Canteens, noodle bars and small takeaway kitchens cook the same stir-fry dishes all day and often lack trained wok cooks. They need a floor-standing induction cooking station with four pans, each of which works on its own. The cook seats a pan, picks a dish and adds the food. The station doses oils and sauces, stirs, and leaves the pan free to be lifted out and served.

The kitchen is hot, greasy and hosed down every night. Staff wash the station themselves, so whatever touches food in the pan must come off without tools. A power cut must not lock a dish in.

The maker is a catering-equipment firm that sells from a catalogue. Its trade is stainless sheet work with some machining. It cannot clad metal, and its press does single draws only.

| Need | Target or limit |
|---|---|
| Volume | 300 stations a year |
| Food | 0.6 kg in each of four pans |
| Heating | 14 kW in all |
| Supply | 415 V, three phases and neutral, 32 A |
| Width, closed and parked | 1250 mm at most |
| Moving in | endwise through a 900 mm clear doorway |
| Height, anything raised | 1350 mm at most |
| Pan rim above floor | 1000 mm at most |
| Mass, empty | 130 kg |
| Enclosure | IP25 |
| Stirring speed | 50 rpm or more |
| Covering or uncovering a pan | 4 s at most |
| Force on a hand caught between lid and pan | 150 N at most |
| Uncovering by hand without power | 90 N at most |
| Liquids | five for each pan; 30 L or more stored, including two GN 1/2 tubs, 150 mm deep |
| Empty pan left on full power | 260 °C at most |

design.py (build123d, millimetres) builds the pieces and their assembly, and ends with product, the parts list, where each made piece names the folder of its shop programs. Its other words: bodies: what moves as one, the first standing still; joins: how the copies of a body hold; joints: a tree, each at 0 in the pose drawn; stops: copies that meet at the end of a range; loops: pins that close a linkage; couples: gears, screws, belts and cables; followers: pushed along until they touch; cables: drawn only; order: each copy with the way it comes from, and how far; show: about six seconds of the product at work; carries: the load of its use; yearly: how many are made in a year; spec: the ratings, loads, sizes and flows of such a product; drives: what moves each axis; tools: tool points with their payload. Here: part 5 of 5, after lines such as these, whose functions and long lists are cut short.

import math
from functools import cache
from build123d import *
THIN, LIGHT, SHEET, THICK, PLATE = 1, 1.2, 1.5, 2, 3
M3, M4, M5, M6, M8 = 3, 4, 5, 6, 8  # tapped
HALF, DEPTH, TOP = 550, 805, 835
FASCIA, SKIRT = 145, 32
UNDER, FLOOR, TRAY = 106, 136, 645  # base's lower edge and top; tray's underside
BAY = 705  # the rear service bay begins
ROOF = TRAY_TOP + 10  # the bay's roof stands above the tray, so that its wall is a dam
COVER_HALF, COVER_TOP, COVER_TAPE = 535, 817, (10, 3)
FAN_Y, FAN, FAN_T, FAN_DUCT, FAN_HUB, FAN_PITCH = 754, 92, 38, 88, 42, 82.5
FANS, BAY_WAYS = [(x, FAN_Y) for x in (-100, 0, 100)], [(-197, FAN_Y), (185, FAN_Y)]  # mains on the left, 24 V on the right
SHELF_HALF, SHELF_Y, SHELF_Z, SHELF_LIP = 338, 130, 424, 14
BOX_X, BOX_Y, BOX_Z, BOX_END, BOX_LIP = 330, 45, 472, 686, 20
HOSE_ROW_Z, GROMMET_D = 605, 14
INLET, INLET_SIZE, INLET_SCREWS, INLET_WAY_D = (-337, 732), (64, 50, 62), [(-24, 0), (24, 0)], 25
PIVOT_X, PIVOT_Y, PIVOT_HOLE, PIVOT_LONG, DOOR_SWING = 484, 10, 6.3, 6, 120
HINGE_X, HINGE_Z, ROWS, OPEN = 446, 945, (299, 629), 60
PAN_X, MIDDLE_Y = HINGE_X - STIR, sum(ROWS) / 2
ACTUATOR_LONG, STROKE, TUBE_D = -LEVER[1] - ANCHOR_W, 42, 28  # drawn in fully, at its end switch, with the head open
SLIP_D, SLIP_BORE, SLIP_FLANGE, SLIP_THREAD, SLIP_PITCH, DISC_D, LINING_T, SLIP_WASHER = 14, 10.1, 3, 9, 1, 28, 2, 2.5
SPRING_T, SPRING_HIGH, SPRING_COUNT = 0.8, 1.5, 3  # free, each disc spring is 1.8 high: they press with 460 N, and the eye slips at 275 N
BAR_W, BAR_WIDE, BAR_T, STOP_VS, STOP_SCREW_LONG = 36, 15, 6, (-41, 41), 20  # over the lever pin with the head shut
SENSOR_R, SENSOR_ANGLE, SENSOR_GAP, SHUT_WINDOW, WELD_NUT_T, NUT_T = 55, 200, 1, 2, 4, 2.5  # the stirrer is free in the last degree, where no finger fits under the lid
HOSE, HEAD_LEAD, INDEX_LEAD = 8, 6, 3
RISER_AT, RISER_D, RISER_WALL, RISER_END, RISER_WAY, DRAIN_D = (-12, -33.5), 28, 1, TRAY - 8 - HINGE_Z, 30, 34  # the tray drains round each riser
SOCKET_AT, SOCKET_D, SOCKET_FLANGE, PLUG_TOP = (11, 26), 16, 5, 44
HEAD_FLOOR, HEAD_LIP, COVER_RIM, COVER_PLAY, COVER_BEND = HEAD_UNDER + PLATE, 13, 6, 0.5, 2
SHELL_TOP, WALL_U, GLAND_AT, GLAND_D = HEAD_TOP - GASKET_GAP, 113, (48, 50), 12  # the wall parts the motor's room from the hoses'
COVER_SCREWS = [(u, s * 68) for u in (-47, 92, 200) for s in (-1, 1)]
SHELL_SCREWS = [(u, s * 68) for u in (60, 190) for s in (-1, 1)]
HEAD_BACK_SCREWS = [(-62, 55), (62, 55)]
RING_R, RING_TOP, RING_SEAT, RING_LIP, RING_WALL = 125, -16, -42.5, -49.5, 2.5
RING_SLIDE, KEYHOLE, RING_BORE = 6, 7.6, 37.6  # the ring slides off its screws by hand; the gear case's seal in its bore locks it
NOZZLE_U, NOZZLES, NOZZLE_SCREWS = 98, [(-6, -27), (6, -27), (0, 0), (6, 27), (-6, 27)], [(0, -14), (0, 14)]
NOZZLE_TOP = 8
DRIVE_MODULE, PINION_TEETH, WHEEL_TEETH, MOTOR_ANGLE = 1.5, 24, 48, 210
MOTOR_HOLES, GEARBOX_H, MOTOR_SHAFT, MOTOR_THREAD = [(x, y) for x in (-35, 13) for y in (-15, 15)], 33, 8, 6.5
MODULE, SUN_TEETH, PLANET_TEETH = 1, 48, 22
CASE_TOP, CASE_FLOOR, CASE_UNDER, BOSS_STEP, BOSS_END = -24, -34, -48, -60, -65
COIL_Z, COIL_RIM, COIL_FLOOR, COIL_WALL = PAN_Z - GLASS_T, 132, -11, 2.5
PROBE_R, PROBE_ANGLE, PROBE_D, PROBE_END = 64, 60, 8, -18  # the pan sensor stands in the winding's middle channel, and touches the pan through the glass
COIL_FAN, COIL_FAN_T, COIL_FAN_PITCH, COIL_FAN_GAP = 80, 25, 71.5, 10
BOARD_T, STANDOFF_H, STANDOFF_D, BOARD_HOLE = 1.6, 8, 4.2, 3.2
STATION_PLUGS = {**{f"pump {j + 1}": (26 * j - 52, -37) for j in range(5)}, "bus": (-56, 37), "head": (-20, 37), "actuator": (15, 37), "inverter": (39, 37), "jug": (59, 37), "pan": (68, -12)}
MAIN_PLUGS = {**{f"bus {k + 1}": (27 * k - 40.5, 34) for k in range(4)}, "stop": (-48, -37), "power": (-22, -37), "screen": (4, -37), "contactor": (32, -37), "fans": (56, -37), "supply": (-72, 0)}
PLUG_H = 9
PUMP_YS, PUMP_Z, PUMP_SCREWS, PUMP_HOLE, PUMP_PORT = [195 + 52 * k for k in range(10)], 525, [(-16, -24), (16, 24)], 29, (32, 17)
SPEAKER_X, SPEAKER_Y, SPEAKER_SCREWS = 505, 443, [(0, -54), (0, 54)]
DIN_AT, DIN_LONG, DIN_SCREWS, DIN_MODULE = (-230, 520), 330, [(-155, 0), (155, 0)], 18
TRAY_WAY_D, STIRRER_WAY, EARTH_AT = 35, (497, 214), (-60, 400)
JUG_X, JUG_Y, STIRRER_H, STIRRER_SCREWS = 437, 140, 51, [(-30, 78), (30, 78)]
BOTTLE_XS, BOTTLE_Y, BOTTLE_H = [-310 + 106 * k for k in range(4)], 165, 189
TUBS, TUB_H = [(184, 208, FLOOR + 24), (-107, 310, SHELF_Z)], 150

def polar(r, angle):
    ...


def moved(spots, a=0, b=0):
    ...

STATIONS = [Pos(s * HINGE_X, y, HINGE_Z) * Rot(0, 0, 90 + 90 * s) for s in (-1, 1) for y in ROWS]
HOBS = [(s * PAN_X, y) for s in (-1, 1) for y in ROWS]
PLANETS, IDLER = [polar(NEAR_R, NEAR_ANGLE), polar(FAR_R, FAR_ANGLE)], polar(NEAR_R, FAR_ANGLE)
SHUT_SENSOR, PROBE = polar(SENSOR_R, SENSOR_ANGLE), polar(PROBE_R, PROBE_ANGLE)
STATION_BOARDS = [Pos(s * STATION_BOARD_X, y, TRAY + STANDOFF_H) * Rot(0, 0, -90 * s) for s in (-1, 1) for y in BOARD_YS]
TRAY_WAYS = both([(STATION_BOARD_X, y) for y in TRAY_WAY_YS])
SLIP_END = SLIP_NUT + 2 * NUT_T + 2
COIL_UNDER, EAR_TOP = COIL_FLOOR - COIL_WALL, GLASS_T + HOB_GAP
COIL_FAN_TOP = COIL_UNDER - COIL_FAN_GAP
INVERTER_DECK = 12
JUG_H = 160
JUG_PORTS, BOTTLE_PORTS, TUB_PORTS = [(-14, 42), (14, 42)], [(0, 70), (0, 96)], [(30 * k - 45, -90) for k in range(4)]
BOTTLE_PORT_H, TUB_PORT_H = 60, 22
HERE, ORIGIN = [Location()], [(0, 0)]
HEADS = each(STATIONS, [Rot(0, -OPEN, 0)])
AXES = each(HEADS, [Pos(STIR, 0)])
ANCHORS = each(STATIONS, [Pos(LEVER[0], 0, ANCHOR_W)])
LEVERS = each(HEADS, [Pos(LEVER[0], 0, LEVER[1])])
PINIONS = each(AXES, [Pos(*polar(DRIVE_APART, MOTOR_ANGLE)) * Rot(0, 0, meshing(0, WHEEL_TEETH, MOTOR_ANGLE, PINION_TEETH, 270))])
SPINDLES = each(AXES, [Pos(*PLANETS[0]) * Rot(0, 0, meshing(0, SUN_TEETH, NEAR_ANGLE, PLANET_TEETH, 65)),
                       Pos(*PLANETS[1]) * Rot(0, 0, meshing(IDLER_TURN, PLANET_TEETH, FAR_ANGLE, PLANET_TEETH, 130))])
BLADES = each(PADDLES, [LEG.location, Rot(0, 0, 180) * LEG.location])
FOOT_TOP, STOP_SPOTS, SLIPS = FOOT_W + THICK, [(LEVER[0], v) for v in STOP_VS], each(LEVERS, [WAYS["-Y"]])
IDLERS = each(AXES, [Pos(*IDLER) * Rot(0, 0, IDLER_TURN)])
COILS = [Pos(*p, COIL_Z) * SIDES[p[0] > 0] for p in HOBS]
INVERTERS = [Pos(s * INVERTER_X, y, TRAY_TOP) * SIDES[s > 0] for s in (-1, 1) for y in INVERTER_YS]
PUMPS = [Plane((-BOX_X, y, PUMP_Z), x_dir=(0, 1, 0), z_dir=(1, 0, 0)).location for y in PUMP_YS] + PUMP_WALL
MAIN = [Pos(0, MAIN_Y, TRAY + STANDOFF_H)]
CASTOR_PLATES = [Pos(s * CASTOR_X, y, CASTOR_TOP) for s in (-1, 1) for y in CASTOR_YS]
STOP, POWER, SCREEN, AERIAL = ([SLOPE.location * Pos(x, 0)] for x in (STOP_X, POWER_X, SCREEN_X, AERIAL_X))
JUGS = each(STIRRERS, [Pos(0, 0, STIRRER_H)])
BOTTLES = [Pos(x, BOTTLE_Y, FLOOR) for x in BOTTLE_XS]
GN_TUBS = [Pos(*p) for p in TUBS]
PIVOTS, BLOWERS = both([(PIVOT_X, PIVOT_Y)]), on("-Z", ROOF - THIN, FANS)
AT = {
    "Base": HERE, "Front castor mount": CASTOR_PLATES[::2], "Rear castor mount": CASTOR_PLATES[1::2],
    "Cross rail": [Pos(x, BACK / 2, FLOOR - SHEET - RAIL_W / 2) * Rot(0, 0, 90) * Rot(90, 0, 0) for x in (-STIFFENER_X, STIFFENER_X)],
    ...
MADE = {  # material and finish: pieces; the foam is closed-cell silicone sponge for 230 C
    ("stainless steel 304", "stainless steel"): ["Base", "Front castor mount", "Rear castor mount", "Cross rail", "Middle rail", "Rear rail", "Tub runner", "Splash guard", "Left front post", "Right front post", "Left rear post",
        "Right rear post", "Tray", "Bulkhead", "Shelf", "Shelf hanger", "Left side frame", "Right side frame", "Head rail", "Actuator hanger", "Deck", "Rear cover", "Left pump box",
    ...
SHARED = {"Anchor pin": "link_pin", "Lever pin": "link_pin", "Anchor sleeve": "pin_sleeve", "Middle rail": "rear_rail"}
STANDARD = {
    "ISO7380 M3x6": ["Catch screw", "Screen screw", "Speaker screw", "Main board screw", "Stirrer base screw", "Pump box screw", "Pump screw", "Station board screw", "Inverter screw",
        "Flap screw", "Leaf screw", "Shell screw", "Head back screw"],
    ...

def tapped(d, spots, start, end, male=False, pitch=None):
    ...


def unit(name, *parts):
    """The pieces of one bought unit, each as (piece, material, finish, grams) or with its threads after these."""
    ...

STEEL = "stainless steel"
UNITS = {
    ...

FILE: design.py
    **unit("brushless worm gear motor 24 V 40 W, 120 rpm, 2 N m, 58 x 40, with driver and Hall encoder",
           ("Stirrer motor", "zinc alloy", "zinc alloy", 440, tapped(M4, MOTOR_HOLES, 0, MOTOR_THREAD) + tapped(M4, MOTOR_HOLES, GEARBOX_H, GEARBOX_H - MOTOR_THREAD)), ("Stirrer motor shaft", "steel", "steel", 18)),
    **unit("Hall switch, flange type, 5 to 24 V", ("Index sensor", "PA6", "black plastic", 5)),
    **unit("inductive proximity switch M8 x 1 x 28, flush, 3 mm, NPN NO, 5 to 30 V, IP67", ("Shut sensor", STEEL, STEEL, 10, tapped(M8, ORIGIN, 0, 20, True, 1))),
    **unit("panel nut M8 x 1", ("Shut sensor nut", STEEL, STEEL, 1.9, tapped(M8, ORIGIN, 0, NUT_T, pitch=1))),
    **unit("hexagon weld nut M8 x 1, 4 thick, A2", ("Sensor weld nut", STEEL, STEEL, 3, tapped(M8, ORIGIN, 0, WELD_NUT_T, pitch=1))),
    **unit("cable gland M12 x 1.5, cable 3.5 to 7 mm, nylon, IP68, with its seals", ("Lead gland", "PA6", "light grey plastic", 4, tapped(GLAND_D, ORIGIN, 0, -8, True, 1.5))),
    **unit("hex lock nut M12x1.5, 15 across flats, 2.8 high", ("Gland nut", "brass", "nickel", 2, tapped(GLAND_D, ORIGIN, 0, 2.8, pitch=1.5))),
    **unit("round panel socket M16, 8 poles, 5 A, IP67, with seal",
           ("Head socket", "zinc alloy", "nickel", 14, tapped(SOCKET_D, ORIGIN, 0, -9, True, 0.75) + tapped(SOCKET_D, ORIGIN, SOCKET_FLANGE, 12, True, 0.75))),
    **unit("panel nut M16 x 0.75", ("Socket nut", "brass", "nickel", 3, tapped(SOCKET_D, ORIGIN, 0, 3, pitch=0.75))),
    **unit("round cable plug M16, 8 poles, 5 A, IP67", ("Head plug", "PA6", "black plastic", 20, tapped(SOCKET_D, ORIGIN, SOCKET_FLANGE, 12.5, pitch=0.75))),
    **unit("rotary shaft seal 15 x 24 x 5, FKM", ("Shaft seal", "rubber FKM", "brown rubber", 2)), **unit("rotary shaft seal 10 x 16 x 4, FKM", ("Paddle seal", "rubber FKM", "brown rubber", 0.8)),
    **unit("large washer ISO 7093 M5, A2", ("Wheel washer", STEEL, STEEL, 1.5)),
    **unit("flanged plain bush 10 x 16 x 25, food-grade PEEK", ("Paddle bush", "PEEK", "#b9ab92 plastic", 4)),
    **unit("flanged plain bush 18 x 20 x 12, flange 26, food-grade PEEK", ("Sun bush", "PEEK", "#b9ab92 plastic", 1.2)),
    **unit("flanged plain bush 6 x 8 x 8, flange 12, food-grade PEEK", ("Idler bush", "PEEK", "#b9ab92 plastic", 0.3)),
    **unit("thrust washer 32 x 42 x 1, food-grade PEEK", ("Sun washer", "PEEK", "#b9ab92 plastic", 0.8)),
    **unit("thrust washer 10.2 x 18 x 1, food-grade PEEK", ("Thrust washer", "PEEK", "#b9ab92 plastic", 0.2)),
    **unit("O-ring 95 x 1.5, FKM, laid in a shaped groove", ("Lid seal", "rubber FKM", "brown rubber", 1)),
    **unit("V-ring VA-30, FKM", ("Steam wiper", "rubber FKM", "brown rubber", 3)),
}
PIECES = {
    **{n: {"folder": SHARED.get(n, n.lower().replace(" ", "_")), "material": material, "finish": finish} for (material, finish), names in MADE.items() for n in names},
    **UNITS,
    **{n: {"bought": size, "finish": "blackened steel" if n == "Cover screw" else STEEL, "material": STEEL} for size, names in STANDARD.items() for n in names},
}
PIECES["Stop bar"]["threads"] = tapped(M6, [(0, v) for v in STOP_VS], 0, BAR_T)
PIECES["Slip bush"]["threads"] = tapped(SLIP_D, ORIGIN, SLIP_END, SLIP_END - SLIP_THREAD, True, SLIP_PITCH)
PIECES["Index magnet"] = {"bought": "MAGNET 6x3"}
PIECES["Hub seal"] = {"bought": "ORING 15.5x1.5", "material": "rubber FKM", "finish": "brown rubber"}
for name in ("Grommet", "Tray grommet", "Bay grommet", "Inlet grommet"):
    PIECES[name]["flexible"] = True
for name in PIECES:
    if PIECES[name].get("bought", "").startswith(("ISO7380", "ISO10642", "ISO4026")) and name not in ("Inlet screw", "Shut stop"):  # one grips in plastic, one has a lock nut
        PIECES[name]["bought"] += " with nylon patch" if " M3" in PIECES[name]["bought"] else " with thread lock"
    if PIECES[name].get("bought", "").startswith(("CLINCH", "STANDOFF", "STUD")):  # self-clinching, in the grade that is sold for stainless sheet
        PIECES[name]["material"] = "hardened stainless steel A286"


def copies(name, k=0, of=1):
    """The copies of a piece, or the k-th of so many equal shares of them."""
    n = len(AT[name]) // of
    return [f"{name}-{i + 1}" for i in range(k * n, k * n + n)]


def share(names, k, of):
    return [c for name in names for c in copies(name, k, of)]


def joined(a, b, how):
    """Joins the copies of one piece to those of another, share by share."""
    of = min(len(AT[a]), len(AT[b]))
    return [[p, q, how] for k in range(of) for p in copies(a, k, of) for q in copies(b, k, of)]


def point(place, *p):
    return [round(v, 3) for v in (place * Pos(*p)).position]


def heading(place, *way):
    return [round(b - a, 6) + 0 for a, b in zip(place.position, (place * Pos(*way)).position)]


# What moves as one
HEAD = ["Head floor", "Head arm", "Hinge bush", "Lever pin", "Lever clip", "Head shell", "Shell nut", "Shell screw", "Head back", "Head back screw", "Head cover", "Cover screw", "Nozzle block",
        "Nozzle screw", "Lid ring", "Ring screw", "Stirrer motor", "Motor screw", "Index sensor", "Sensor screw", "Bearing housing", "Housing screw", "Sun gear", "Sun bush", "Steam wiper", "Shaft seal",
        "Bearing outer ring", "Sun washer", "Head wall", "Lead gland", "Gland nut", "Cover gasket", "Cover spacer", "Slip bush", "Friction disc", "Slip washer", "Disc spring", "Slip nut"]
CARRIER = ["Stirrer shaft", "Bearing inner ring", "Drive wheel", "Index magnet", "Wheel washer", "Wheel screw", "Gear case", "Case hub", "Hub seal", "Lid seal", "Gear case lid", "Lid screw", "Idler pin",
           "Paddle bush", "Paddle seal", "Scraper arm", "Scraper arm screw", "Case screw", "Scraper", "Scraper screw"]
PADDLE = ["Paddle shaft", "Thrust washer", "Paddle washer", "Paddle screw", "Blade core", "Blade screw"]
HANDS = [("Inner paddle", "Inner blade"), ("Paddle", "Blade")]
BODIES, JOINTS, LOOPS, FOLLOWERS, COUPLES, DRIVES, TOOLS, STOPS = {"frame": []}, [], [], [], [], [], [], []


def joint(name, kind, parent, body, members, place, axis, **words):
    BODIES[body] = members
    JOINTS.append({"name": name, "type": kind, "on": parent, "moves": body, "at": point(place, 0, 0, 0), "axis": heading(place, *axis), **words})


for k in range(len(STATIONS)):
    n = k + 1
    joint(f"lift {n}", "hinge", "frame", f"head {n}", share(HEAD, k, 4), STATIONS[k], (0, 1, 0), range=[0, OPEN], holds_by=[f"Friction disc-{2 * n}", f"Lift actuator rod-{n}"])
    joint(f"actuator swing {n}", "hinge", "frame", f"actuator {n}", share(["Lift actuator", "Tube collar"], k, 4), ANCHORS[k], (0, 1, 0))
    joint(f"actuator stroke {n}", "slide", f"actuator {n}", f"rod {n}", [f"Lift actuator rod-{n}"], ANCHORS[k], (0, 0, 1), range=[0, STROKE])
    joint(f"stir {n}", "hinge", f"head {n}", f"carrier {n}", share(CARRIER, k, 4), AXES[k], (0, 0, 1))
    joint(f"motor {n}", "hinge", f"head {n}", f"pinion {n}", share(["Stirrer motor shaft", "Drive pinion", "Pinion set screw"], k, 4), PINIONS[k], (0, 0, 1))
    joint(f"idle {n}", "hinge", f"carrier {n}", f"idler {n}", share(["Idler gear", "Idler bush"], k, 4), IDLERS[k], (0, 0, 1))
    for i, which in enumerate(("inner", "outer")):
        joint(f"{which} spin {n}", "hinge", f"carrier {n}", f"{which} paddle {n}", share(PADDLE, 2 * k + i, 8) + share(HANDS[i], k, 4), SPINDLES[2 * k + i], (0, 0, 1))
    LOOPS.append({"between": [f"rod {n}", f"head {n}"], "at": point(LEVERS[k], 0, 0, 0), "axis": heading(LEVERS[k], 0, 1, 0), "type": "slot", "along": heading(ANCHORS[k], 0, 0, 1)})
    FOLLOWERS.append({"joint": f"actuator stroke {n}", "between": [f"Lift actuator rod-{n}", f"Slip bush-{n}"], "toward": -1})  # each opening stroke sets the bush back to the slot's end
    STOPS.append({"joint": f"lift {n}", "at": OPEN, "between": [f"Lever pin-{n}", f"Shut stop-{2 * n}"]})
    COUPLES += [{"follows": f"motor {n}", "drive": f"stir {n}", "ratio": -WHEEL_TEETH / PINION_TEETH, "between": [f"Drive pinion-{n}", f"Drive wheel-{n}"]},
                {"follows": f"inner spin {n}", "drive": f"stir {n}", "ratio": SUN_TEETH / PLANET_TEETH, "between": [f"Paddle shaft-{2 * n - 1}", f"Sun gear-{n}"], "planet": True},
                {"follows": f"idle {n}", "drive": f"stir {n}", "ratio": SUN_TEETH / PLANET_TEETH, "between": [f"Idler gear-{n}", f"Sun gear-{n}"], "planet": True},
                {"follows": f"outer spin {n}", "drive": f"idle {n}", "ratio": -1, "between": [f"Paddle shaft-{2 * n}", f"Idler gear-{n}"]}]
    DRIVES += [{"joint": f"lift {n}", "by": [f"Lift actuator-{n}", f"Lift actuator rod-{n}"], "rated": 15, "peak": 17, "speed": 20, "brake": True},  # the self-locking screw holds it
               {"joint": f"stir {n}", "by": [f"Stirrer motor-{n}", f"Stirrer motor shaft-{n}"], "rated": 3.8, "peak": 6, "speed": 360}]
    TOOLS.append({"on": f"Gear case-{n}", "at": point(AXES[k], *PLANETS[0], BOSS_END), "payload_kg": 0.6})  # the dish lies in the pan, and the stirrer only pushes it
    joint(f"castor swivel {n}", "hinge", "frame", f"castor {n}", [f"Castor fork-{n}"], CASTOR_PLATES[k], (0, 0, 1))
    joint(f"castor roll {n}", "hinge", f"castor {n}", f"wheel {n}", [f"Castor wheel-{n}"], AT["Castor wheel"][k], (0, 0, 1))
for k, place in enumerate(BLOWERS):
    joint(f"fan {k + 1}", "hinge", "frame", f"fan rotor {k + 1}", [f"Fan rotor-{k + 1}"], place, (0, 0, 1))
for k, side in enumerate(("left", "right")):
    joint(f"{side} door", "hinge", "frame", f"{side} door leaf", share(["Door", "Pane", "Strike", "Door nut", "Upper pivot"], k, 2), AT["Lower pivot"][k], (0, 0, 2 * k - 1),
          range=[0, DOOR_SWING], holds_by=[f"Catch-{k + 1}", f"Strike-{k + 1}"])
    STOPS += [{"joint": f"{side} door", "at": 0, "between": [f"Strike-{k + 1}", f"Catch-{k + 1}"]},
              {"joint": f"{side} door", "at": DOOR_SWING, "between": [f"Door-{k + 1}", f"{side.capitalize()} front post-1"]}]

WELDS = [("Base", n) for n in ("Front castor mount", "Rear castor mount", "Tub runner", "Splash guard", "Bulkhead")]  # TIG; laps are spot welded
WELDS += [(f"{side} {post} post", n) for side in ("Left", "Right") for post, top in (("front", "Tray"), ("rear", "Bulkhead")) for n in ("Base", top)]
WELDS += [(f"{side} side frame", n) for side in ("Left", "Right") for n in ("Tray", f"{side} rear post", "Middle rail", "Rear rail")]
WELDS += [("Bulkhead", "Tray"), ("Bulkhead", "Shelf"), ("Shelf", "Shelf hanger"), ("Tray", "Shelf hanger"), ("Head rail", "Actuator hanger"), ("Hob stud", "Deck"), ("Pedestal", "Pedestal foot"), ("Head floor", "Head arm")]
WELDS += [("Rear cover", "Cover rib"), ("Rear cover", "Breaker shield"), ("Pedestal foot", "Hose riser"), ("Bulkhead", "Panel lap"), ("Pan stop pin", "Deck"),
          ("Pedestal", "Stop bar"), ("Pedestal", "Sensor weld nut"), ("Head shell", "Head wall")]
PRESSED = [("DIN nut", "Bulkhead"), ("Earth stud", "Bulkhead"), ("Tray nut", "Tray"), ("Rail nut", "Head rail"), ("Pedestal nut", "Head rail"), ("Base nut", "Base"), ("Door nut", "Door"), ("Main standoff", "Tray"),
           ("Station standoff", "Tray"), ("Stirrer base nut", "Base"), ("Inverter nut", "Tray"), ("Speaker nut", "Tray"), ("Catch nut", "Tray"), ("Foot nut", "Pedestal foot"), ("Wall nut", "Pedestal"), ("Shell nut", "Head shell"),
           ("Sill nut", "Base"), ("Filter nut", "Base"), ("Hatch nut", "Rear cover"), ("Peg nut", "Rear cover"), ("Pedestal dowel", "Pedestal foot"), ("Case hub", "Gear case"), ("Idler bush", "Idler gear"),
           ("Hinge bush", "Head arm"), ("Sun bush", "Sun gear"), ("Shaft seal", "Bearing housing"), ("Bearing outer ring", "Bearing housing"), ("Bearing inner ring", "Stirrer shaft"),
           ("Idler pin", "Gear case"), ("Paddle bush", "Gear case"), ("Paddle seal", "Gear case"), ("Plate sensor", "Coil carrier"), ("Index magnet", "Drive wheel"),
           ("Steam wiper", "Sun gear"), ("Tube collar", "Lift actuator")]  # bought bushes, seals and bearings are drawn at their seats' sizes, without their oversize
GLUED = [("Pane", "Door"), ("Strike", "Door"), ("Winding", "Coil carrier"), ("Ferrite bar", "Coil carrier"), ("Screen glass", "Screen"), ("Hob seal", "Deck"), ("Hob seal", "Hob glass"),
         ("Pan sensor", "Hob glass"), ("Head shell", "Head floor"), ("Head wall", "Head floor"), ("Cover gasket", "Head cover"),
         ("Cover tape", "Rear rail"), ("Hatch gasket", "Rear cover"), ("Speaker membrane", "Right side panel")]  # RTV silicone; strikes, sponge and membrane are self-adhesive
RESTING = [("Pan", "Hob glass"), ("Pan stop", "Deck"), ("Drip cup", "Deck"), ("Jug", "Magnetic stirrer"), ("Jug lid", "Jug"), ("Stir bar", "Jug"), ("Bottle", "Base"), ("Bottle lid", "Bottle"), ("Tub lid", "Tub")]
JOINS = [j for pairs, how in ((WELDS, "weld"), (PRESSED, "press"), (GLUED, "glue"), (RESTING, "rests")) for a, b in pairs for j in joined(a, b, how)]
JOINS += [j for a, b in (("Tray grommet", "Tray"), ("Bay grommet", "Bulkhead"), ("Inlet grommet", "Base")) for j in joined(a, b, "snap")]
JOINS += [["Cross rail-1", "Base-1", "weld"], ["Cross rail-2", "Base-1", "weld"], ["Tub-2", "Shelf-1", "rests"], *[["Tub-1", c, "rests"] for c in copies("Tub runner")]]
JOINS += [[c, "DIN rail-1", "clamp"] for c in share(["Breaker", "Contactor", "Hob breaker", "Mains terminals"], 0, 1)]
MOULDED = list(zip([c for k in range(4) for paddle, blade in HANDS for c in copies(blade, k, 4)], copies("Blade core")))
JOINS += [[blade, core, "overmould"] for blade, core in MOULDED]
JOINS += [[c, f"{n}-1", "weld"] for c, n in zip(copies("Bonding stud"), ("Deck", "Left side panel", "Right side panel", "Rear cover"))]
JOINS += [[c, f"{('Front', 'Rear')[k % 2]} castor mount-{k // 2 + 1}", "press"] for k in range(4) for c in copies("Castor nut", k, 4)]
for k, side in enumerate(("Left", "Right")):
    JOINS += [[f"Head rail-{k + 1}", c, "weld"] for c in (f"{side} side frame-1", "Middle rail-1")]
    JOINS += [[c, f"{side} rear post-1", "press"] for c in copies("Rear nut", k, 2)] + [[c, f"{side} side panel-1", "weld"] for c in copies("Baffle", k, 2)]
    JOINS += [[c, f"{side} pump box-1", "press"] for c in share(["Pump box nut", "Pump nut"], k, 2)] + [[c, f"{side} pump box-1", "snap"] for c in copies("Grommet", k, 2)]
    JOINS += [[c, "Base-1" if i < 2 else f"{side} side frame-1", "press"] for i, c in enumerate(copies("Panel nut", k, 2))]


# Order of assembly
# Clinch nuts are pressed into their sheet before it is welded; here they follow it into the frame
X, Y, Z = (1, 0, 0), (0, 1, 0), (0, 0, 1)
WEST, FRONT, DOWN = (-1, 0, 0), (0, -1, 0), (0, 0, -1)
SIDE_TRAVEL = 260


def put(names, way=Z, travel=20, k=0, of=1, pick=slice(None)):
    """Steps that bring in copies along a way of their own; those that come the same way go in one step."""
    steps = {}
    for name in names.split(", "):
        for c in copies(name, k, of)[pick]:
            steps.setdefault(tuple(heading(AT[name][int(c.rsplit("-", 1)[1]) - 1], *way)), []).append(c)
    return [{"put": cs, "from": list(w), "travel": travel} for w, cs in steps.items()]


def sideways(name, *moves):
    """The left and the right copy come in through the open sides."""
    return [{"put": [c], "path": [*moves, [SIDE_TRAVEL * (2 * k - 1), 0, 0]]} for k, c in enumerate(copies(name))]


def group(name, steps, way=None, travel=None, **words):
    """Steps done on the bench, and the move that brings the result in."""
    return [{"group": name, "steps": steps}, {"put": [f"@{name}"], **({"from": list(way), "travel": travel} if way else {}), **words}]


def pump_box_steps(k, side):
    half = dict(k=k, of=2)
    return put(f"{side} pump box") + put("Pump box nut, Pump nut", travel=5, **half) + put("Grommet", travel=8, **half) + put("Dosing pump", travel=60, **half) + put("Pump screw", **half)


def head_steps(k):
    one = dict(k=k, of=4)
    spindle = put("Bearing housing", **one) + put("Bearing outer ring, Bearing inner ring", DOWN, 15, pick=slice(0, 1), **one) + put("Bearing outer ring, Bearing inner ring", pick=slice(1, 2), **one)
    spindle += put("Stirrer shaft", DOWN, 70, **one) + put("Shaft seal", DOWN, 45, **one)
    wheel = put("Drive wheel", **one) + put("Index magnet", **one)
    return (put("Head floor", **one) + put("Head arm", Y, **one) + put("Hinge bush", **one) + group(f"spindle {k + 1}", spindle, heading(AXES[k], *Z), 60) + put("Housing screw", **one)
            + put("Nozzle block", **one) + put("Nozzle screw", **one) + put("Stirrer motor, Stirrer motor shaft", **one) + put("Motor screw", **one) + put("Index sensor", **one) + put("Sensor screw", **one)
            + put("Drive pinion", travel=30, **one) + put("Pinion set screw", **one) + group(f"wheel {k + 1}", wheel, heading(AXES[k], *Z), 30) + put("Wheel washer", **one) + put("Wheel screw", **one))


def shell_steps(k):
    """The wall is swung into place. The nuts come in from above, and sideways under the shell's lips."""
    swing = {"at": point(HEADS[k], WALL_U + SHEET / 2, 0, 0), "axis": heading(HEADS[k], *Z), "angle": 45}
    steps, spots = put("Head shell", k=k, of=4) + [{**put("Head wall", Z, 90, k, 4)[0], "turn": swing}], SHELL_SCREWS + COVER_SCREWS + [(0, v) for v, w in HEAD_BACK_SCREWS]
    for c, place, (u, v) in zip(copies("Shell nut", k, 4), AT["Shell nut"][len(spots) * k:], spots):
        steps.append({"put": [c], "path": [heading(place, 0, 0, 4), heading(HEADS[k], 0, -v / 2, 0), heading(HEADS[k], 0, 0, 90)]})
    return steps + put("Lead gland", k=k, of=4) + put("Gland nut", k=k, of=4)


def slip_steps(k):
    """Each piece comes in through the pedestal's open back, and on to the lever pin's axis."""
    def step(name, i, across):
        return {"put": [copies(name, k, 4)[i]], "path": [heading(STATIONS[k], 0, across, 0), heading(STATIONS[k], -60, 0, 0)]}
    bush = group(f"slip bush {k + 1}", put("Slip bush", k=k, of=4) + put("Friction disc", travel=35, k=2 * k, of=8), path=step("Slip bush", 0, 32)["path"])
    stack = [("Friction disc", 1), ("Slip washer", 0), *[("Disc spring", i) for i in range(SPRING_COUNT)], ("Slip nut", 0), ("Slip nut", 1)]
    return bush + [step(name, i, -18) for name, i in stack]


def gear_case_steps(k):
    one, up, down = dict(k=k, of=4), heading(AXES[k], *Z), heading(AXES[k], *DOWN)
    steps = put("Gear case", **one) + put("Case hub", travel=30, **one) + put("Hub seal", **one) + put("Paddle seal", travel=45, **one) + put("Paddle bush", travel=40, **one)
    steps += put("Idler pin", travel=25, **one) + group(f"idler {k + 1}", put("Idler gear", **one) + put("Idler bush", **one), up, 20) + put("Paddle shaft", travel=50, **one)
    steps += group(f"sun {k + 1}", put("Sun gear", **one) + put("Sun bush", **one), up, 25) + put("Sun washer, Thrust washer, Lid seal", **one)
    steps += put("Gear case lid", **one) + put("Lid screw", **one) + put("Steam wiper", **one)
    steps += group(f"scraper {k + 1}", put("Scraper arm", **one) + put("Scraper", DOWN, **one) + put("Scraper screw", **one), down, 60) + put("Scraper arm screw", **one)
    for i, (paddle, blade) in enumerate(HANDS, 2 * k):
        blades = []
        for j in (2 * i, 2 * i + 1):
            way = heading(BLADES[j], *Z)
            blades += group(f"blade {j + 1}", [{"put": [MOULDED[j][1]]}, {"put": [MOULDED[j][0]], "from": way, "travel": 10}], way, 10)
        steps += group(f"paddle {i + 1}", put(paddle, **one) + blades + put("Blade screw", k=i, of=8), down, 20)
    return steps + put("Paddle washer", **one) + put("Paddle screw", **one)


def pedestal_steps(k):
    one = dict(k=k, of=4)
    steps = put("Pedestal", **one) + put("Wall nut, Stop bar, Sensor weld nut", **one)
    steps += group(f"foot {k + 1}", put("Pedestal foot", **one) + put("Foot nut", **one) + put("Hose riser", DOWN, **one), DOWN, 40) + put("Pedestal dowel", **one)
    steps += put("Shut stop", **one) + put("Shut stop nut", travel=14, **one)
    steps += [{"put": [f"Head socket-{k + 1}"], "path": [[0, 0, 50], heading(STATIONS[k], -100, 0, 0)]}] + put("Socket nut", **one)
    return steps + put("Drip flap", X, **one) + put("Flap screw", **one) + put("Hinge leaf", **one) + put("Leaf screw", **one)


def bonding_steps(k):
    """The earth stud of the deck, a side panel or the rear cover, with its wire's terminal."""
    return put("Bonding stud", k=k, of=4) + put("Earth terminal", k=k + 1, of=5) + put("Earth nut", k=k + 1, of=5)


def deck_steps():
    steps = put("Deck") + put("Hob stud, Pan stop pin") + bonding_steps(0) + put("Handle fork") + put("Sealing washer") + put("Fork screw")
    steps += put("Hob seal", DOWN, 35) + put("Hob glass", DOWN, 35) + put("Pan sensor", DOWN)
    for k in range(len(HOBS)):
        one = dict(k=k, of=4)
        steps += group(f"coil {k + 1}", put("Coil carrier", **one) + put("Winding, Plate sensor", **one) + put("Ferrite bar", DOWN, **one)
                       + put("Coil fan", **one) + put("Coil fan screw", travel=35, **one), DOWN, 35)
    steps += put("Hob nut") + put("Stop guard") + put("Stop button", travel=60) + put("Stop contacts", DOWN) + put("Power button, Power lens", travel=35) + put("Power nut", travel=30)
    return steps + put("Aerial") + put("Aerial nut") + put("Screen, Screen glass", travel=35) + put("Screen screw")


ORDER = put("Base") + put("Base nut, Stirrer base nut, Filter nut, Sill nut") + put("Panel nut", pick=slice(0, 2)) + put("Panel nut", pick=slice(4, 6)) + put("Splash guard", DOWN, 40)
for k in range(4):
    ORDER += group(f"castor mount {k + 1}", put(f"{('Front', 'Rear')[k % 2]} castor mount", k=k // 2, of=2) + put("Castor nut", k=k, of=4), DOWN, 40)
ORDER += [{"put": copies("Cross rail"), "from": DOWN, "travel": 40}] + put("Tub runner") + put("Left front post, Left rear post", WEST, 60) + put("Right front post, Right rear post", X, 60) + put("Rear nut")
ORDER += group("tray", put("Tray") + put("Tray nut, Inverter nut, Speaker nut, Catch nut") + put("Main standoff, Station standoff", DOWN), Z, 200) + put("Bulkhead", Z, 700)
ORDER += put("DIN nut") + put("Earth stud", DOWN) + [{"put": copies("Panel lap"), "from": FRONT, "travel": 60}] + put("Shelf", FRONT, 750) + put("Shelf hanger", FRONT, 200)
ORDER += put("Left side frame, Right side frame", Z, 200) + put("Panel nut", pick=slice(2, 4)) + put("Panel nut", pick=slice(6, 8)) + put("Rear rail", Z, 40)
for k in range(2):
    half = dict(k=k, of=2)
    ORDER += group(f"rail {k + 1}", put("Head rail", **half) + put("Pedestal nut", **half) + put("Rail nut", **half) + put("Actuator hanger", (0, -1, 0), **half), Z, 140)
ORDER += put("Middle rail", Z, 40) + [{"put": share(["Castor plate", "Castor fork", "Castor wheel"], 0, 1), "from": DOWN, "travel": 20}] + put("Castor screw", travel=10)
ORDER += put("Mains inlet", DOWN, 40) + put("Inlet screw") + put("Inlet grommet") + put("Earth terminal", Z, 100, 0, 5) + put("Earth nut", Z, 100, 0, 5) + put("Power supply", Z, 100) + put("Supply screw")
ORDER += put("Bay grommet") + [{"put": share(["Fan frame", "Fan rotor"], 0, 1), "from": Y, "travel": 110}] + put("Fan screw")
ORDER += group("switchgear", put("DIN rail") + put("Contactor", WEST, 170) + put("Breaker", WEST, 110)
               + [step for k in range(4) for step in put("Hob breaker", X, 180, k, 4)] + put("Mains terminals", X, 110), Y, 100) + put("DIN screw", Z, 100)
ORDER += sideways("Magnetic stirrer", [0, 0, 5]) + [{"put": copies("Stirrer base screw", k, 2), "path": [[0, 0, 10], [SIDE_TRAVEL * (2 * k - 1), 0, 0]]} for k in range(2)]

for k, side in enumerate(("Left", "Right")):
    ORDER += group(f"{side.lower()} pump box", pump_box_steps(k, side), path=[[0, 0, -30], [SIDE_TRAVEL * (2 * k - 1), 0, 0]])
ORDER += put("Tray grommet") + put("Pump box screw") + put("Catch") + put("Catch screw") + put("Speaker", WEST, 60) + put("Speaker screw")
ORDER += put("Main board, Station board") + put("Main board screw, Station board screw")
ORDER += put("Inverter case, Inverter board, Inverter capacitors, Inverter heat sink, Inverter fan", Z, 200) + put("Inverter screw") + put("Door washer")
for name in ("Tub", "Bottle", "Jug"):  # in use the jugs go in by the doors; here by the open sides
    for k in range(count := len(AT[name])):
        ORDER += group(f"{name.lower()} {k + 1}", put(name, k=k, of=count) + put("Stir bar", WEST, 170, k, count) * (name == "Jug") + put(f"{name} lid", Z, 200, k, count),
                       path=[[0, 0, 5], [SIDE_TRAVEL * (2 * k - 1), 0, 0] if name == "Jug" else [0, -500, 0]])
for k in range(2):
    half = dict(k=k, of=2)
    ORDER += group(f"door {k + 1}", put("Door", **half) + put("Door nut", travel=5, **half) + put("Pane", Y, **half) + put("Strike", Y, **half), FRONT, 40)
ORDER += sideways("Lower pivot", [0, 0, 20], [0, 40, 0]) + put("Upper pivot")
ORDER += put("Lift actuator, Lift actuator rod", Z, 140) + put("Anchor sleeve", X, 130) + put("Anchor pin", Z, 135) + put("Anchor clip", X)
ORDER += put("Cover tape") + group("deck", deck_steps(), Z, 220)
ORDER += [{"put": copies("Deck shim")[k::2], "from": way, "travel": 25} for k, way in enumerate((Y, DOWN))] + put("Deck screw") + put("Pedestal gasket", Z, 110) + put("Gasket washer")
for k in range(4):
    ORDER += group(f"pedestal {k + 1}", pedestal_steps(k), Z, 220)
for k, station in enumerate(STATIONS):
    ORDER += [{"put": copies(name, k, 4), "path": [[0, 0, up], heading(station, -90, 0, 0)]} for name, up in (("Pedestal screw", 45), ("Tube collar", 105))]
    ORDER += slip_steps(k) + group(f"head {k + 1}", head_steps(k), heading(HEADS[k], *Z), 120)
    ORDER += group(f"shut sensor {k + 1}", put("Shut sensor", k=k, of=4) + put("Shut sensor nut", DOWN, k=k, of=4), path=[heading(station, 0, -10, 0), heading(station, -40, 0, 0)])
ORDER += put("Hinge pin", Z, 135) + put("Hinge clip", X, 15) + put("Lever pin", Z, 135) + put("Lever clip", X)
ORDER += [{"put": [c], "path": [[0, 0, 32], heading(station, -100, 0, 0)]} for c, station in zip(copies("Head plug"), STATIONS)] + put("Pedestal back", WEST, 40) + put("Pedestal back screw")
for k in range(4):
    ORDER += group(f"shell {k + 1}", shell_steps(k), heading(HEADS[k], *Z), 110)
ORDER += put("Shell screw", Z, 200) + put("Head back", Z, 90) + put("Head back screw")
for k in range(4):
    one = dict(k=k, of=4)
    ORDER += group(f"cover {k + 1}", put("Head cover", **one) + put("Cover gasket", DOWN, **one) + put("Cover spacer", DOWN, **one), heading(HEADS[k], *Z), 20)
ORDER += put("Cover screw") + put("Ring screw", Z, 50) + [{"put": [c], "path": [heading(axis, RING_SLIDE, 0, 0), heading(axis, 0, 0, -50)]} for c, axis in zip(copies("Lid ring"), AXES)]
for k in range(4):
    ORDER += group(f"gear case {k + 1}", gear_case_steps(k), heading(AXES[k], *DOWN), 40)
ORDER += put("Case screw", Z, 120) + put("Drip cup", Y, 115) + put("Pan stop")
for k, side in enumerate(("Left", "Right")):
    ORDER += group(f"{side.lower()} panel", put(f"{side} side panel") + put("Baffle", X, k=k, of=2) + put("Speaker membrane") * k + bonding_steps(k + 1), (2 * k - 1, 0, 0), 50)
COVER_STEPS = put("Rear cover") + put("Hatch nut, Peg nut") + put("Cover rib, Breaker shield") + put("Hatch gasket", DOWN) + put("Hatch peg") + bonding_steps(3)
ORDER += put("Panel screw") + group("rear cover", COVER_STEPS, path=[[0, 0, TOP - SKIRT - COVER_TOP - 1], [0, 40, 0]]) + put("Rear screw")
ORDER += [{"put": ["Hatch-1"], "path": [[0, 0, 12], [0, 20, 0]]}] + put("Hatch screw") + put("Filter", DOWN) + put("Filter screw")
for k in range(4):
    one = dict(k=k, of=4)
    ORDER += group(f"pan {k + 1}", put("Pan", **one) + put("Pan handle", X, **one) + put("Handle rivet", **one),
                   path=[[0, 0, 58], [110 * (inward := 1 - 2 * (k // 2)), 30 * (k % 2), 0], [50 * inward, 0, 80], [0, 700 * (2 * (k % 2) - 1), 0]])

# Supply rails and what hangs on them
# 415 V 32 A, three phases and neutral: inlet, breaker with RCD, contactor, then a 20 A breaker and 240 V 14.6 A for each inverter.
# Earth: from the inlet to the earth terminal, and from there to studs of their own on the frame, the deck, both side panels and the rear cover.
# 240 V 3 A after the main breaker, through the fuse terminal: power supply.
# 24 V 25 A from the power supply, to the main board: logic rail fused at 3 A (screen, boards, lamp, the three fans); drive rail fused at 15 A behind two relays in series.
# Stop button: one contact breaks the first relay's coil, the other the second relay's and the contactor's. The power button is a main board input, and restarts them.
#   At each start the board charges the drive rail through 47 ohm, and reads it and the link between the relays: they close on no inrush, and one that has welded stops the start.
# Bus cable to each station board: drive rail 3.5 A, logic rail, ground, RS-485. A station doses with its head shut, one pump at a time.
# Station board: five H-bridges limited to 1 A for the pumps; a 3 A fuse, speed, direction and Hall lines for the stirrer motor's own driver; the index and shut sensors' inputs;
#   the inverter's control lines; the pan sensor's input; a 0.5 A fuse and a switch for the jug's magnetic stirrer; an H-bridge and Hall inputs for the lift actuator.
#   The shut sensor itself switches the stirrer motor's feed, so that nothing stirs with the head more than 1 degree up.
#   The lift opens with 1.5 A to its end switch. It shuts with 0.5 A, which adds 83 N at the rod to the head's weight: 46 N at the stirrer. Two limiters in series, each with its own shunt, hold it to that; a diode leads the opening current past the second. Its screw then holds the head down.
#   The rod's eye slips at 275 N, and the head weighs 170 N there: a hand lifts it with 67 N at its nose, with the power off too, and it stays where it is let go.
#   The pan sensor touches the ring that the winding heats. The hob's power falls from full at 120 C to none at 220 C, and oil is dosed by that reading.
# Each inverter drives its winding, its own fan and the coil fan, and reads the plate sensor. The screen's computer drives the speaker and the aerial.
# Air comes in through the filters under the base, passes the power supply and the three fans, crosses the inverters and leaves by the upper louvres: 190 m3/h carry 1100 W at a rise of 18 K.
#   Each coil fan blows that air at its winding, which then sheds its 100 W at about 110 C.
# Each hose runs in one length from its pump through the riser to its nozzle, with no joint in the inverter bay.
# Hoses end in ear clips, and in quick couplings at the containers' lids; cable ties hold the looms: neither is drawn
CABLES = []
HOSE_LOOK, LEAD_LOOK, EARTH_LOOK = "white rubber", "black rubber", "#7fae1e rubber"
LANE_U, LAYER, LEAD_LANE = -12, 45, 29  # hoses and lead pass behind the hinge pin side by side
HOSE_LANES, HOSE_BOW = (-41, -31, -15, 2, 14), 27
HOSE_WAYS = sorted(moved([polar(7.5, 72 * j) for j in range(5)], *RISER_AT), key=lambda p: p[1])


def bends(d, corners, body="frame"):
    """Points and directions along straight runs between the corners, joined by the widest bends that fit, up to six diameters."""
    corners = [Vector(*c) for c in corners]
    runs = [b - a for a, b in zip(corners, corners[1:])]
    spot = lambda p, way: [body, [round(v, 2) for v in p], [round(v, 4) + 0 for v in way.normalized()]]
    points, last = [spot(corners[0], runs[0])], corners[0]
    for k, (come, go) in enumerate(zip(runs, runs[1:])):
        corner, share_after = corners[k + 1], 1 if k == len(runs) - 2 else 0.5
        reach = min(6 * d * math.tan(math.radians(come.get_angle(go)) / 2), (corner - last).length, go.length * share_after)
        for p, way in ((corner - come.normalized() * reach, come), (corner + go.normalized() * reach, go)):
            if (p - last).length > 0.5:
                points.append(spot(p, way))
                last = p
    return points + [spot(corners[-1], runs[-1])] * ((corners[-1] - last).length > 0.5)


def cable(d, corners, look=LEAD_LOOK, then=()):
    CABLES.append({"d": d, "finish": look, "through": bends(d, corners) + list(then)})


def above(p, z):
    return (p[0], p[1], z)


def plug(board, plugs, name):
    return point(board, *plugs[name], BOARD_T + PLUG_H)


def into_head(k, d, before, start, lane, bulge, r, corners):
    """Through the corners before the pedestal's foot, in a bow of slack, which the shutting head takes up, then behind the hinge pin and through the corners in the head."""
    out, shift = Vector(polar(1, bulge)), Vector(LANE_U, lane, start[2]) - Vector(start)
    points = bends(d, before) if before else []
    for i, (lean, share_of_shift, drift) in enumerate(((0, 0, 0), (60, 0.15, 0.25), (0, 0.5, 0.35), (-60, 0.85, 0.25), (0, 1, 0))):
        at = Vector(start) + shift * share_of_shift + out * (r * min(i, 4 - i) / 2) + Vector(0, 0, i * r * math.sin(math.radians(60)))
        way = out * math.sin(math.radians(lean)) + Vector(0, 0, math.cos(math.radians(lean))) + shift * (drift / r)
        points.append(["frame", point(STATIONS[k], *at), heading(STATIONS[k], *way.normalized())])
    inside = [point(HEADS[k], *c) for c in [(48, lane, LAYER), *corners]]
    CABLES.append({"d": d, "finish": HOSE_LOOK if d == HOSE else LEAD_LOOK, "through": points + bends(d, inside, f"head {k + 1}")})


def through_roof(k, a, b):
    """Up through a grommet in the roof of the mains bay."""
    return [(BAY_WAYS[k][0] + a, BAY_WAYS[k][1] + b, z) for z in (TRAY - 25, TRAY + 60)]


for k, station in enumerate(STATIONS):
    s, row = (-1, 1)[k // 2], k % 2
    board, inverter = STATION_BOARDS[k], INVERTERS[k]
    socket = lambda name: plug(board, STATION_PLUGS, name)
    up_to = lambda spot, name, z: [above(spot, TRAY - 60), above(spot, z), above(socket(name), z), socket(name)]
    for j, (spot, lane, nozzle) in enumerate(zip(HOSE_WAYS, HOSE_LANES, moved(NOZZLES, NOZZLE_U))):
        pump, y = PUMPS[5 * k + j], PUMP_YS[5 * row + j]
        outlet, inlet = point(pump, 0, *PUMP_PORT), point(pump, 0, -PUMP_PORT[0], PUMP_PORT[1])
        mouth = point(station, *spot, RISER_END)
        before = [outlet] + [above(p, HOSE_ROW_Z + 1) for p in (outlet, (s * (BOX_X + 32), y), mouth)] + [mouth]
        into_head(k, HOSE, before, above(spot, FOOT_TOP), lane, 0, HOSE_BOW, [above(nozzle, LAYER + 8 * (nozzle[0] > NOZZLE_U)), above(nozzle, NOZZLE_TOP)])
        low, under = above(inlet, BOX_Z - 19), [(s * (SHELF_HALF + 28), y, z) for z in (BOX_Z - 19, SHELF_Z - 19)]
        if j == 0:
            port = point(JUGS[k // 2], *JUG_PORTS[row], JUG_H + 10)
            way = [above(port, low[2]), port]
        elif j < 3:
            port = point(BOTTLES[2 * (k // 2) + j - 1], *BOTTLE_PORTS[row], BOTTLE_H + BOTTLE_PORT_H - 4)
            way = [*under, above(port, under[1][2]), port]
        else:
            x, y_port, z = port = point(GN_TUBS[j - 3], TUB_PORTS[k][0], TUB_PORTS[k][1] + 40, TUB_H + TUB_PORT_H - 7)
            way = [*under, (x, y_port + 130, under[1][2]), (x, y_port + 60, z), port] if j == 3 else [(s * 262, y, low[2]), (s * 262, y, z), (x, y_port + 90, z), port]
        cable(HOSE, [inlet, low, *way], HOSE_LOOK)
        tail = [point(pump, 0, 0, -50), point(pump, 0, 0, -64), point(pump, 0, 40, -64)]
        cable(3, tail + up_to(moved([polar(8, 72 * j)], *TRAY_WAYS[k])[0], f"pump {j + 1 if s < 0 else 5 - j}", 696 - 4 * j))
    start = point(station, *SOCKET_AT, FOOT_TOP - 14)
    cable(HEAD_LEAD, [start, above(start, 702), above(socket("head"), 702), socket("head")])
    into_head(k, HEAD_LEAD, [], above(SOCKET_AT, FOOT_TOP + PLUG_TOP), LEAD_LANE, 90, 3 * HEAD_LEAD, [(56, LEAD_LANE, LAYER), (80, *GLAND_AT), (141, *GLAND_AT), (141, GLAND_AT[0], HEAD_FLOOR + 36)])
    branch = [point(HEADS[k], *c) for c in ((141, 40, HEAD_FLOOR + 36), (141, 40, 54), (124, 40, 54), (124, 8, 54), (141, 8, 54), (141, 8, HEAD_FLOOR + 36))]  # the loom runs on from the motor's plug to the index sensor
    CABLES.append({"d": INDEX_LEAD, "finish": LEAD_LOOK, "through": bends(INDEX_LEAD, branch, f"head {k + 1}")})
    tail = [point(station, *c) for c in ((SHUT_SENSOR[0], 30, SHUT_SENSOR[1] - 3.5), (SHUT_SENSOR[0], 30, -78), (SOCKET_AT[0] - 7.5, 30, -78))]
    cable(INDEX_LEAD, tail)
    drop = point(ANCHORS[k], 24, 0, -35)
    cable(5, [socket("actuator"), above(socket("actuator"), drop[2]), (s * 420, drop[1] - 30, drop[2]), drop, above(drop, drop[2] + 25)], then=[[f"actuator {k + 1}", point(ANCHORS[k], 24, 0, 12), [0, 0, 1]]])
    aisle, bus = MIDDLE_Y + 6 * (2 * row - 1), plug(MAIN[0], MAIN_PLUGS, f"bus {(1, 2, 4, 3)[k]}")
    cable(7, [bus, above(bus, 720), (bus[0], aisle, 720), (s * 350, aisle, 720), above(socket("bus"), 690), socket("bus")])
    control = point(inverter, 66, 54, INVERTER_DECK + 14)
    cable(4, [control, above(control, 735), (s * 345, control[1], 735), above(socket("inverter"), 710), socket("inverter")])
    start = point(COILS[k], *PROBE, PROBE_END)
    cable(2.5, [start, above(start, 775), above(socket("pan"), 710), socket("pan")], "red rubber")
    for i, v in enumerate((-6, 6)):
        tail_end, terminal = point(COILS[k], 116, v, COIL_FLOOR), point(inverter, 66, 24 + 14 * i, INVERTER_DECK + 14)
        cable(5, [tail_end, above(tail_end, 770), above(terminal, 730), terminal], "white rubber")
    for start, v in (((-4.1, 0, COIL_UNDER - 2.5), 52), ((-COIL_FAN / 2, 20, COIL_FAN_TOP - 20), 41)):  # plate sensor and coil fan
        clear, terminal = point(COILS[k], -75, *start[1:]), point(inverter, -72, v, INVERTER_DECK + 14)
        cable(2.5, [point(COILS[k], *start), clear, above(terminal, 765), terminal], "red rubber")
    feed, terminal = point(AT["Hob breaker"][k], 0, -42, 36), point(inverter, -72, 28, INVERTER_DECK + 14)
    under, over = through_roof(0, 4.6 * s, 4.6 * (2 * row - 1))
    cable(9, [feed, above(feed, 580), under, above(over, 746 + 10 * row), above(terminal, 746 + 10 * row), terminal])
    if row == 0:
        start = (s * STIRRER_WAY[0], JUG_Y + 70, FLOOR + 25)
        cable(4, [start, (start[0], start[1] + 30, start[2]), (start[0], start[1] + 30, 300), (start[0], STIRRER_WAY[1], 400), (start[0], STIRRER_WAY[1], 535), *up_to(TRAY_WAYS[k], "jug", 700)])

for place, deep, name, d, y in ((STOP[0], 49.5, "stop", 6, 170), (POWER[0], 28, "power", 5, 160), (SCREEN[0] * Pos(-80, 0), 28, "screen", 6, 170)):
    end, back = plug(MAIN[0], MAIN_PLUGS, name), point(place, 0, 0, -deep - 35)
    cable(d, [point(place, 0, 0, -deep), back, (back[0] * 0.8, y, 690), (end[0], y, 700), above(end, 700), end])
cable(3, [point(AERIAL[0], 0, 0, -12), point(AERIAL[0], 0, 0, -55), point(SCREEN[0], 95, 0, -55), point(SCREEN[0], 95, 0, -28)])
cable(3, [(SPEAKER_X - 15, SPEAKER_Y - 30, 750), (380, SPEAKER_Y - 30, 750), (380, 200, 720), point(SCREEN[0], 70, 0, -70), point(SCREEN[0], 70, 0, -28)])
for k, (x, y) in enumerate(FANS):
    start, end = (x + FAN / 2 - 1, y, ROOF - THIN - FAN_T), point(MAIN[0] * Pos(5 * k - 5, 0), *MAIN_PLUGS["fans"], BOARD_T + PLUG_H)
    under, over = through_roof(1, 4 * k - 4, 9)
    cable(3, [start, above(start, 590 + 3 * k), above(under, 590 + 3 * k), above(over, 680), (end[0] + 20, 720, 680), above(end, 690), end])
pole = lambda name, x, side, deep=28: point(AT[name][0], x, side, deep)
deep = INLET[1] - BAY - THIN
cable(13, [(INLET[0] - 2.5, INLET[1], FLOOR - SHEET - 5), pole("Breaker", -2.5, 42, deep)])
a, b = (INLET[0] + 6.5, INLET[1], FLOOR - SHEET - 5), pole("Mains terminals", -28, 30, deep)
cable(5, [a, above(a, 380), above(b, 380), b], EARTH_LOOK)
for a, b, z, d in ((pole("Breaker", 0, -42), pole("Contactor", 10, -42), 610, 11), (pole("Contactor", -10, 42), pole("Hob breaker", 0, 42), 430, 11),
                   (pole("Breaker", -24, -42, 14), pole("Mains terminals", 30, -30, 14), 600, 7)):
    cable(d, [a, above(a, z), above(b, z), b])
cable(5, [pole("Hob breaker", -5, 44.5, 42), pole("Hob breaker", 3 * DIN_MODULE + 5, 44.5, 42)], "light grey plastic")  # comb busbar
a, b = pole("Mains terminals", 28, 30, 30), pole("Power supply", -104, -40, 18)
cable(7, [a, above(a, 435), (b[0], b[1] + 55, 435), (b[0], b[1] + 55, b[2]), b])
tags = [(point(place, -22, 0, 3), point(place, -45, 0, 3)) for place in AT["Earth terminal"]]
for k in (0, 4):
    (a, beyond), b = tags[k], pole("Mains terminals", -14 + 4 * k, 30, 14)
    cable(5, [a, beyond, (b[0], b[1], a[2] + 30), b], EARTH_LOOK)
for k, (du, dv) in zip((1, 2, 3), ((11.5, 0), (-11.5, 0), (0, 11.5))):
    (a, beyond), b, (under, over) = tags[k], pole("Mains terminals", 9 * k - 36, -30, 30), through_roof(0, du, dv)
    lane = [above(over, a[2])] if k == 1 else [(math.copysign(370, a[0]), y, 775) for y in (a[1], over[1])] + [above(over, 775)]
    cable(4, [a, beyond, *lane, above(under, 615), above(b, 590), b], EARTH_LOOK)
a, b, (under, over) = pole("Power supply", -104, 40, 18), plug(MAIN[0], MAIN_PLUGS, "supply"), through_roof(1, 0, -3)
cable(8, [a, (a[0], a[1] + 50, a[2]), under, over, (b[0], over[1], over[2]), above(b, over[2]), b], "red rubber")
a, b, (under, over) = pole("Contactor", -18, -42, 40), plug(MAIN[0], MAIN_PLUGS, "contactor"), through_roof(1, 9, 0)
cable(4, [a, above(a, 585), (a[0] + 40, 790, 585), (under[0], 790, 585), under, above(over, 690), (b[0] + 40, 710, 695), above(b, 695), b])

STIRS, LIFTS = [f"stir {n}" for n in (1, 2, 3, 4)], [f"lift {n}" for n in (1, 2, 3, 4)]

product = {
    "name": "Four-pan induction cooking robot",
    "yearly": 300,
    "pieces": PIECES,
    "bodies": BODIES,
    "joins": JOINS,
    "joints": JOINTS,
    "stops": STOPS,
    "loops": LOOPS,
    "followers": FOLLOWERS,
    "couples": COUPLES,
    "drives": DRIVES,
    "tools": TOOLS,
    "cables": CABLES,
    "order": ORDER,
    "show": [{"move": {name: OPEN for name in LIFTS}, "seconds": 3},
             {"move": {name: 720 for name in STIRS}, "seconds": 3, "steady": True},
             {"move": {name: 0 for name in LIFTS}, "seconds": 3}],
    "carries": [{"on": [c], "newtons": 6} for c in copies("Pan")] + [{"on": ["Shelf-1"], "newtons": 110}],
    "spec": {"size": [2 * HALF, DEPTH, 1200], "grams": 130000, "volts": 415, "watts": 14000, "ip": 25,
             "flows": [{"of": "sauce", "bar": 1, "in": point(HEADS[0], NOZZLE_U, 0, NOZZLE_TOP - 1), "out": point(HEADS[0], NOZZLE_U, 0, RING_TOP - RING_WALL + 1), "bore": 2.5}]},
}
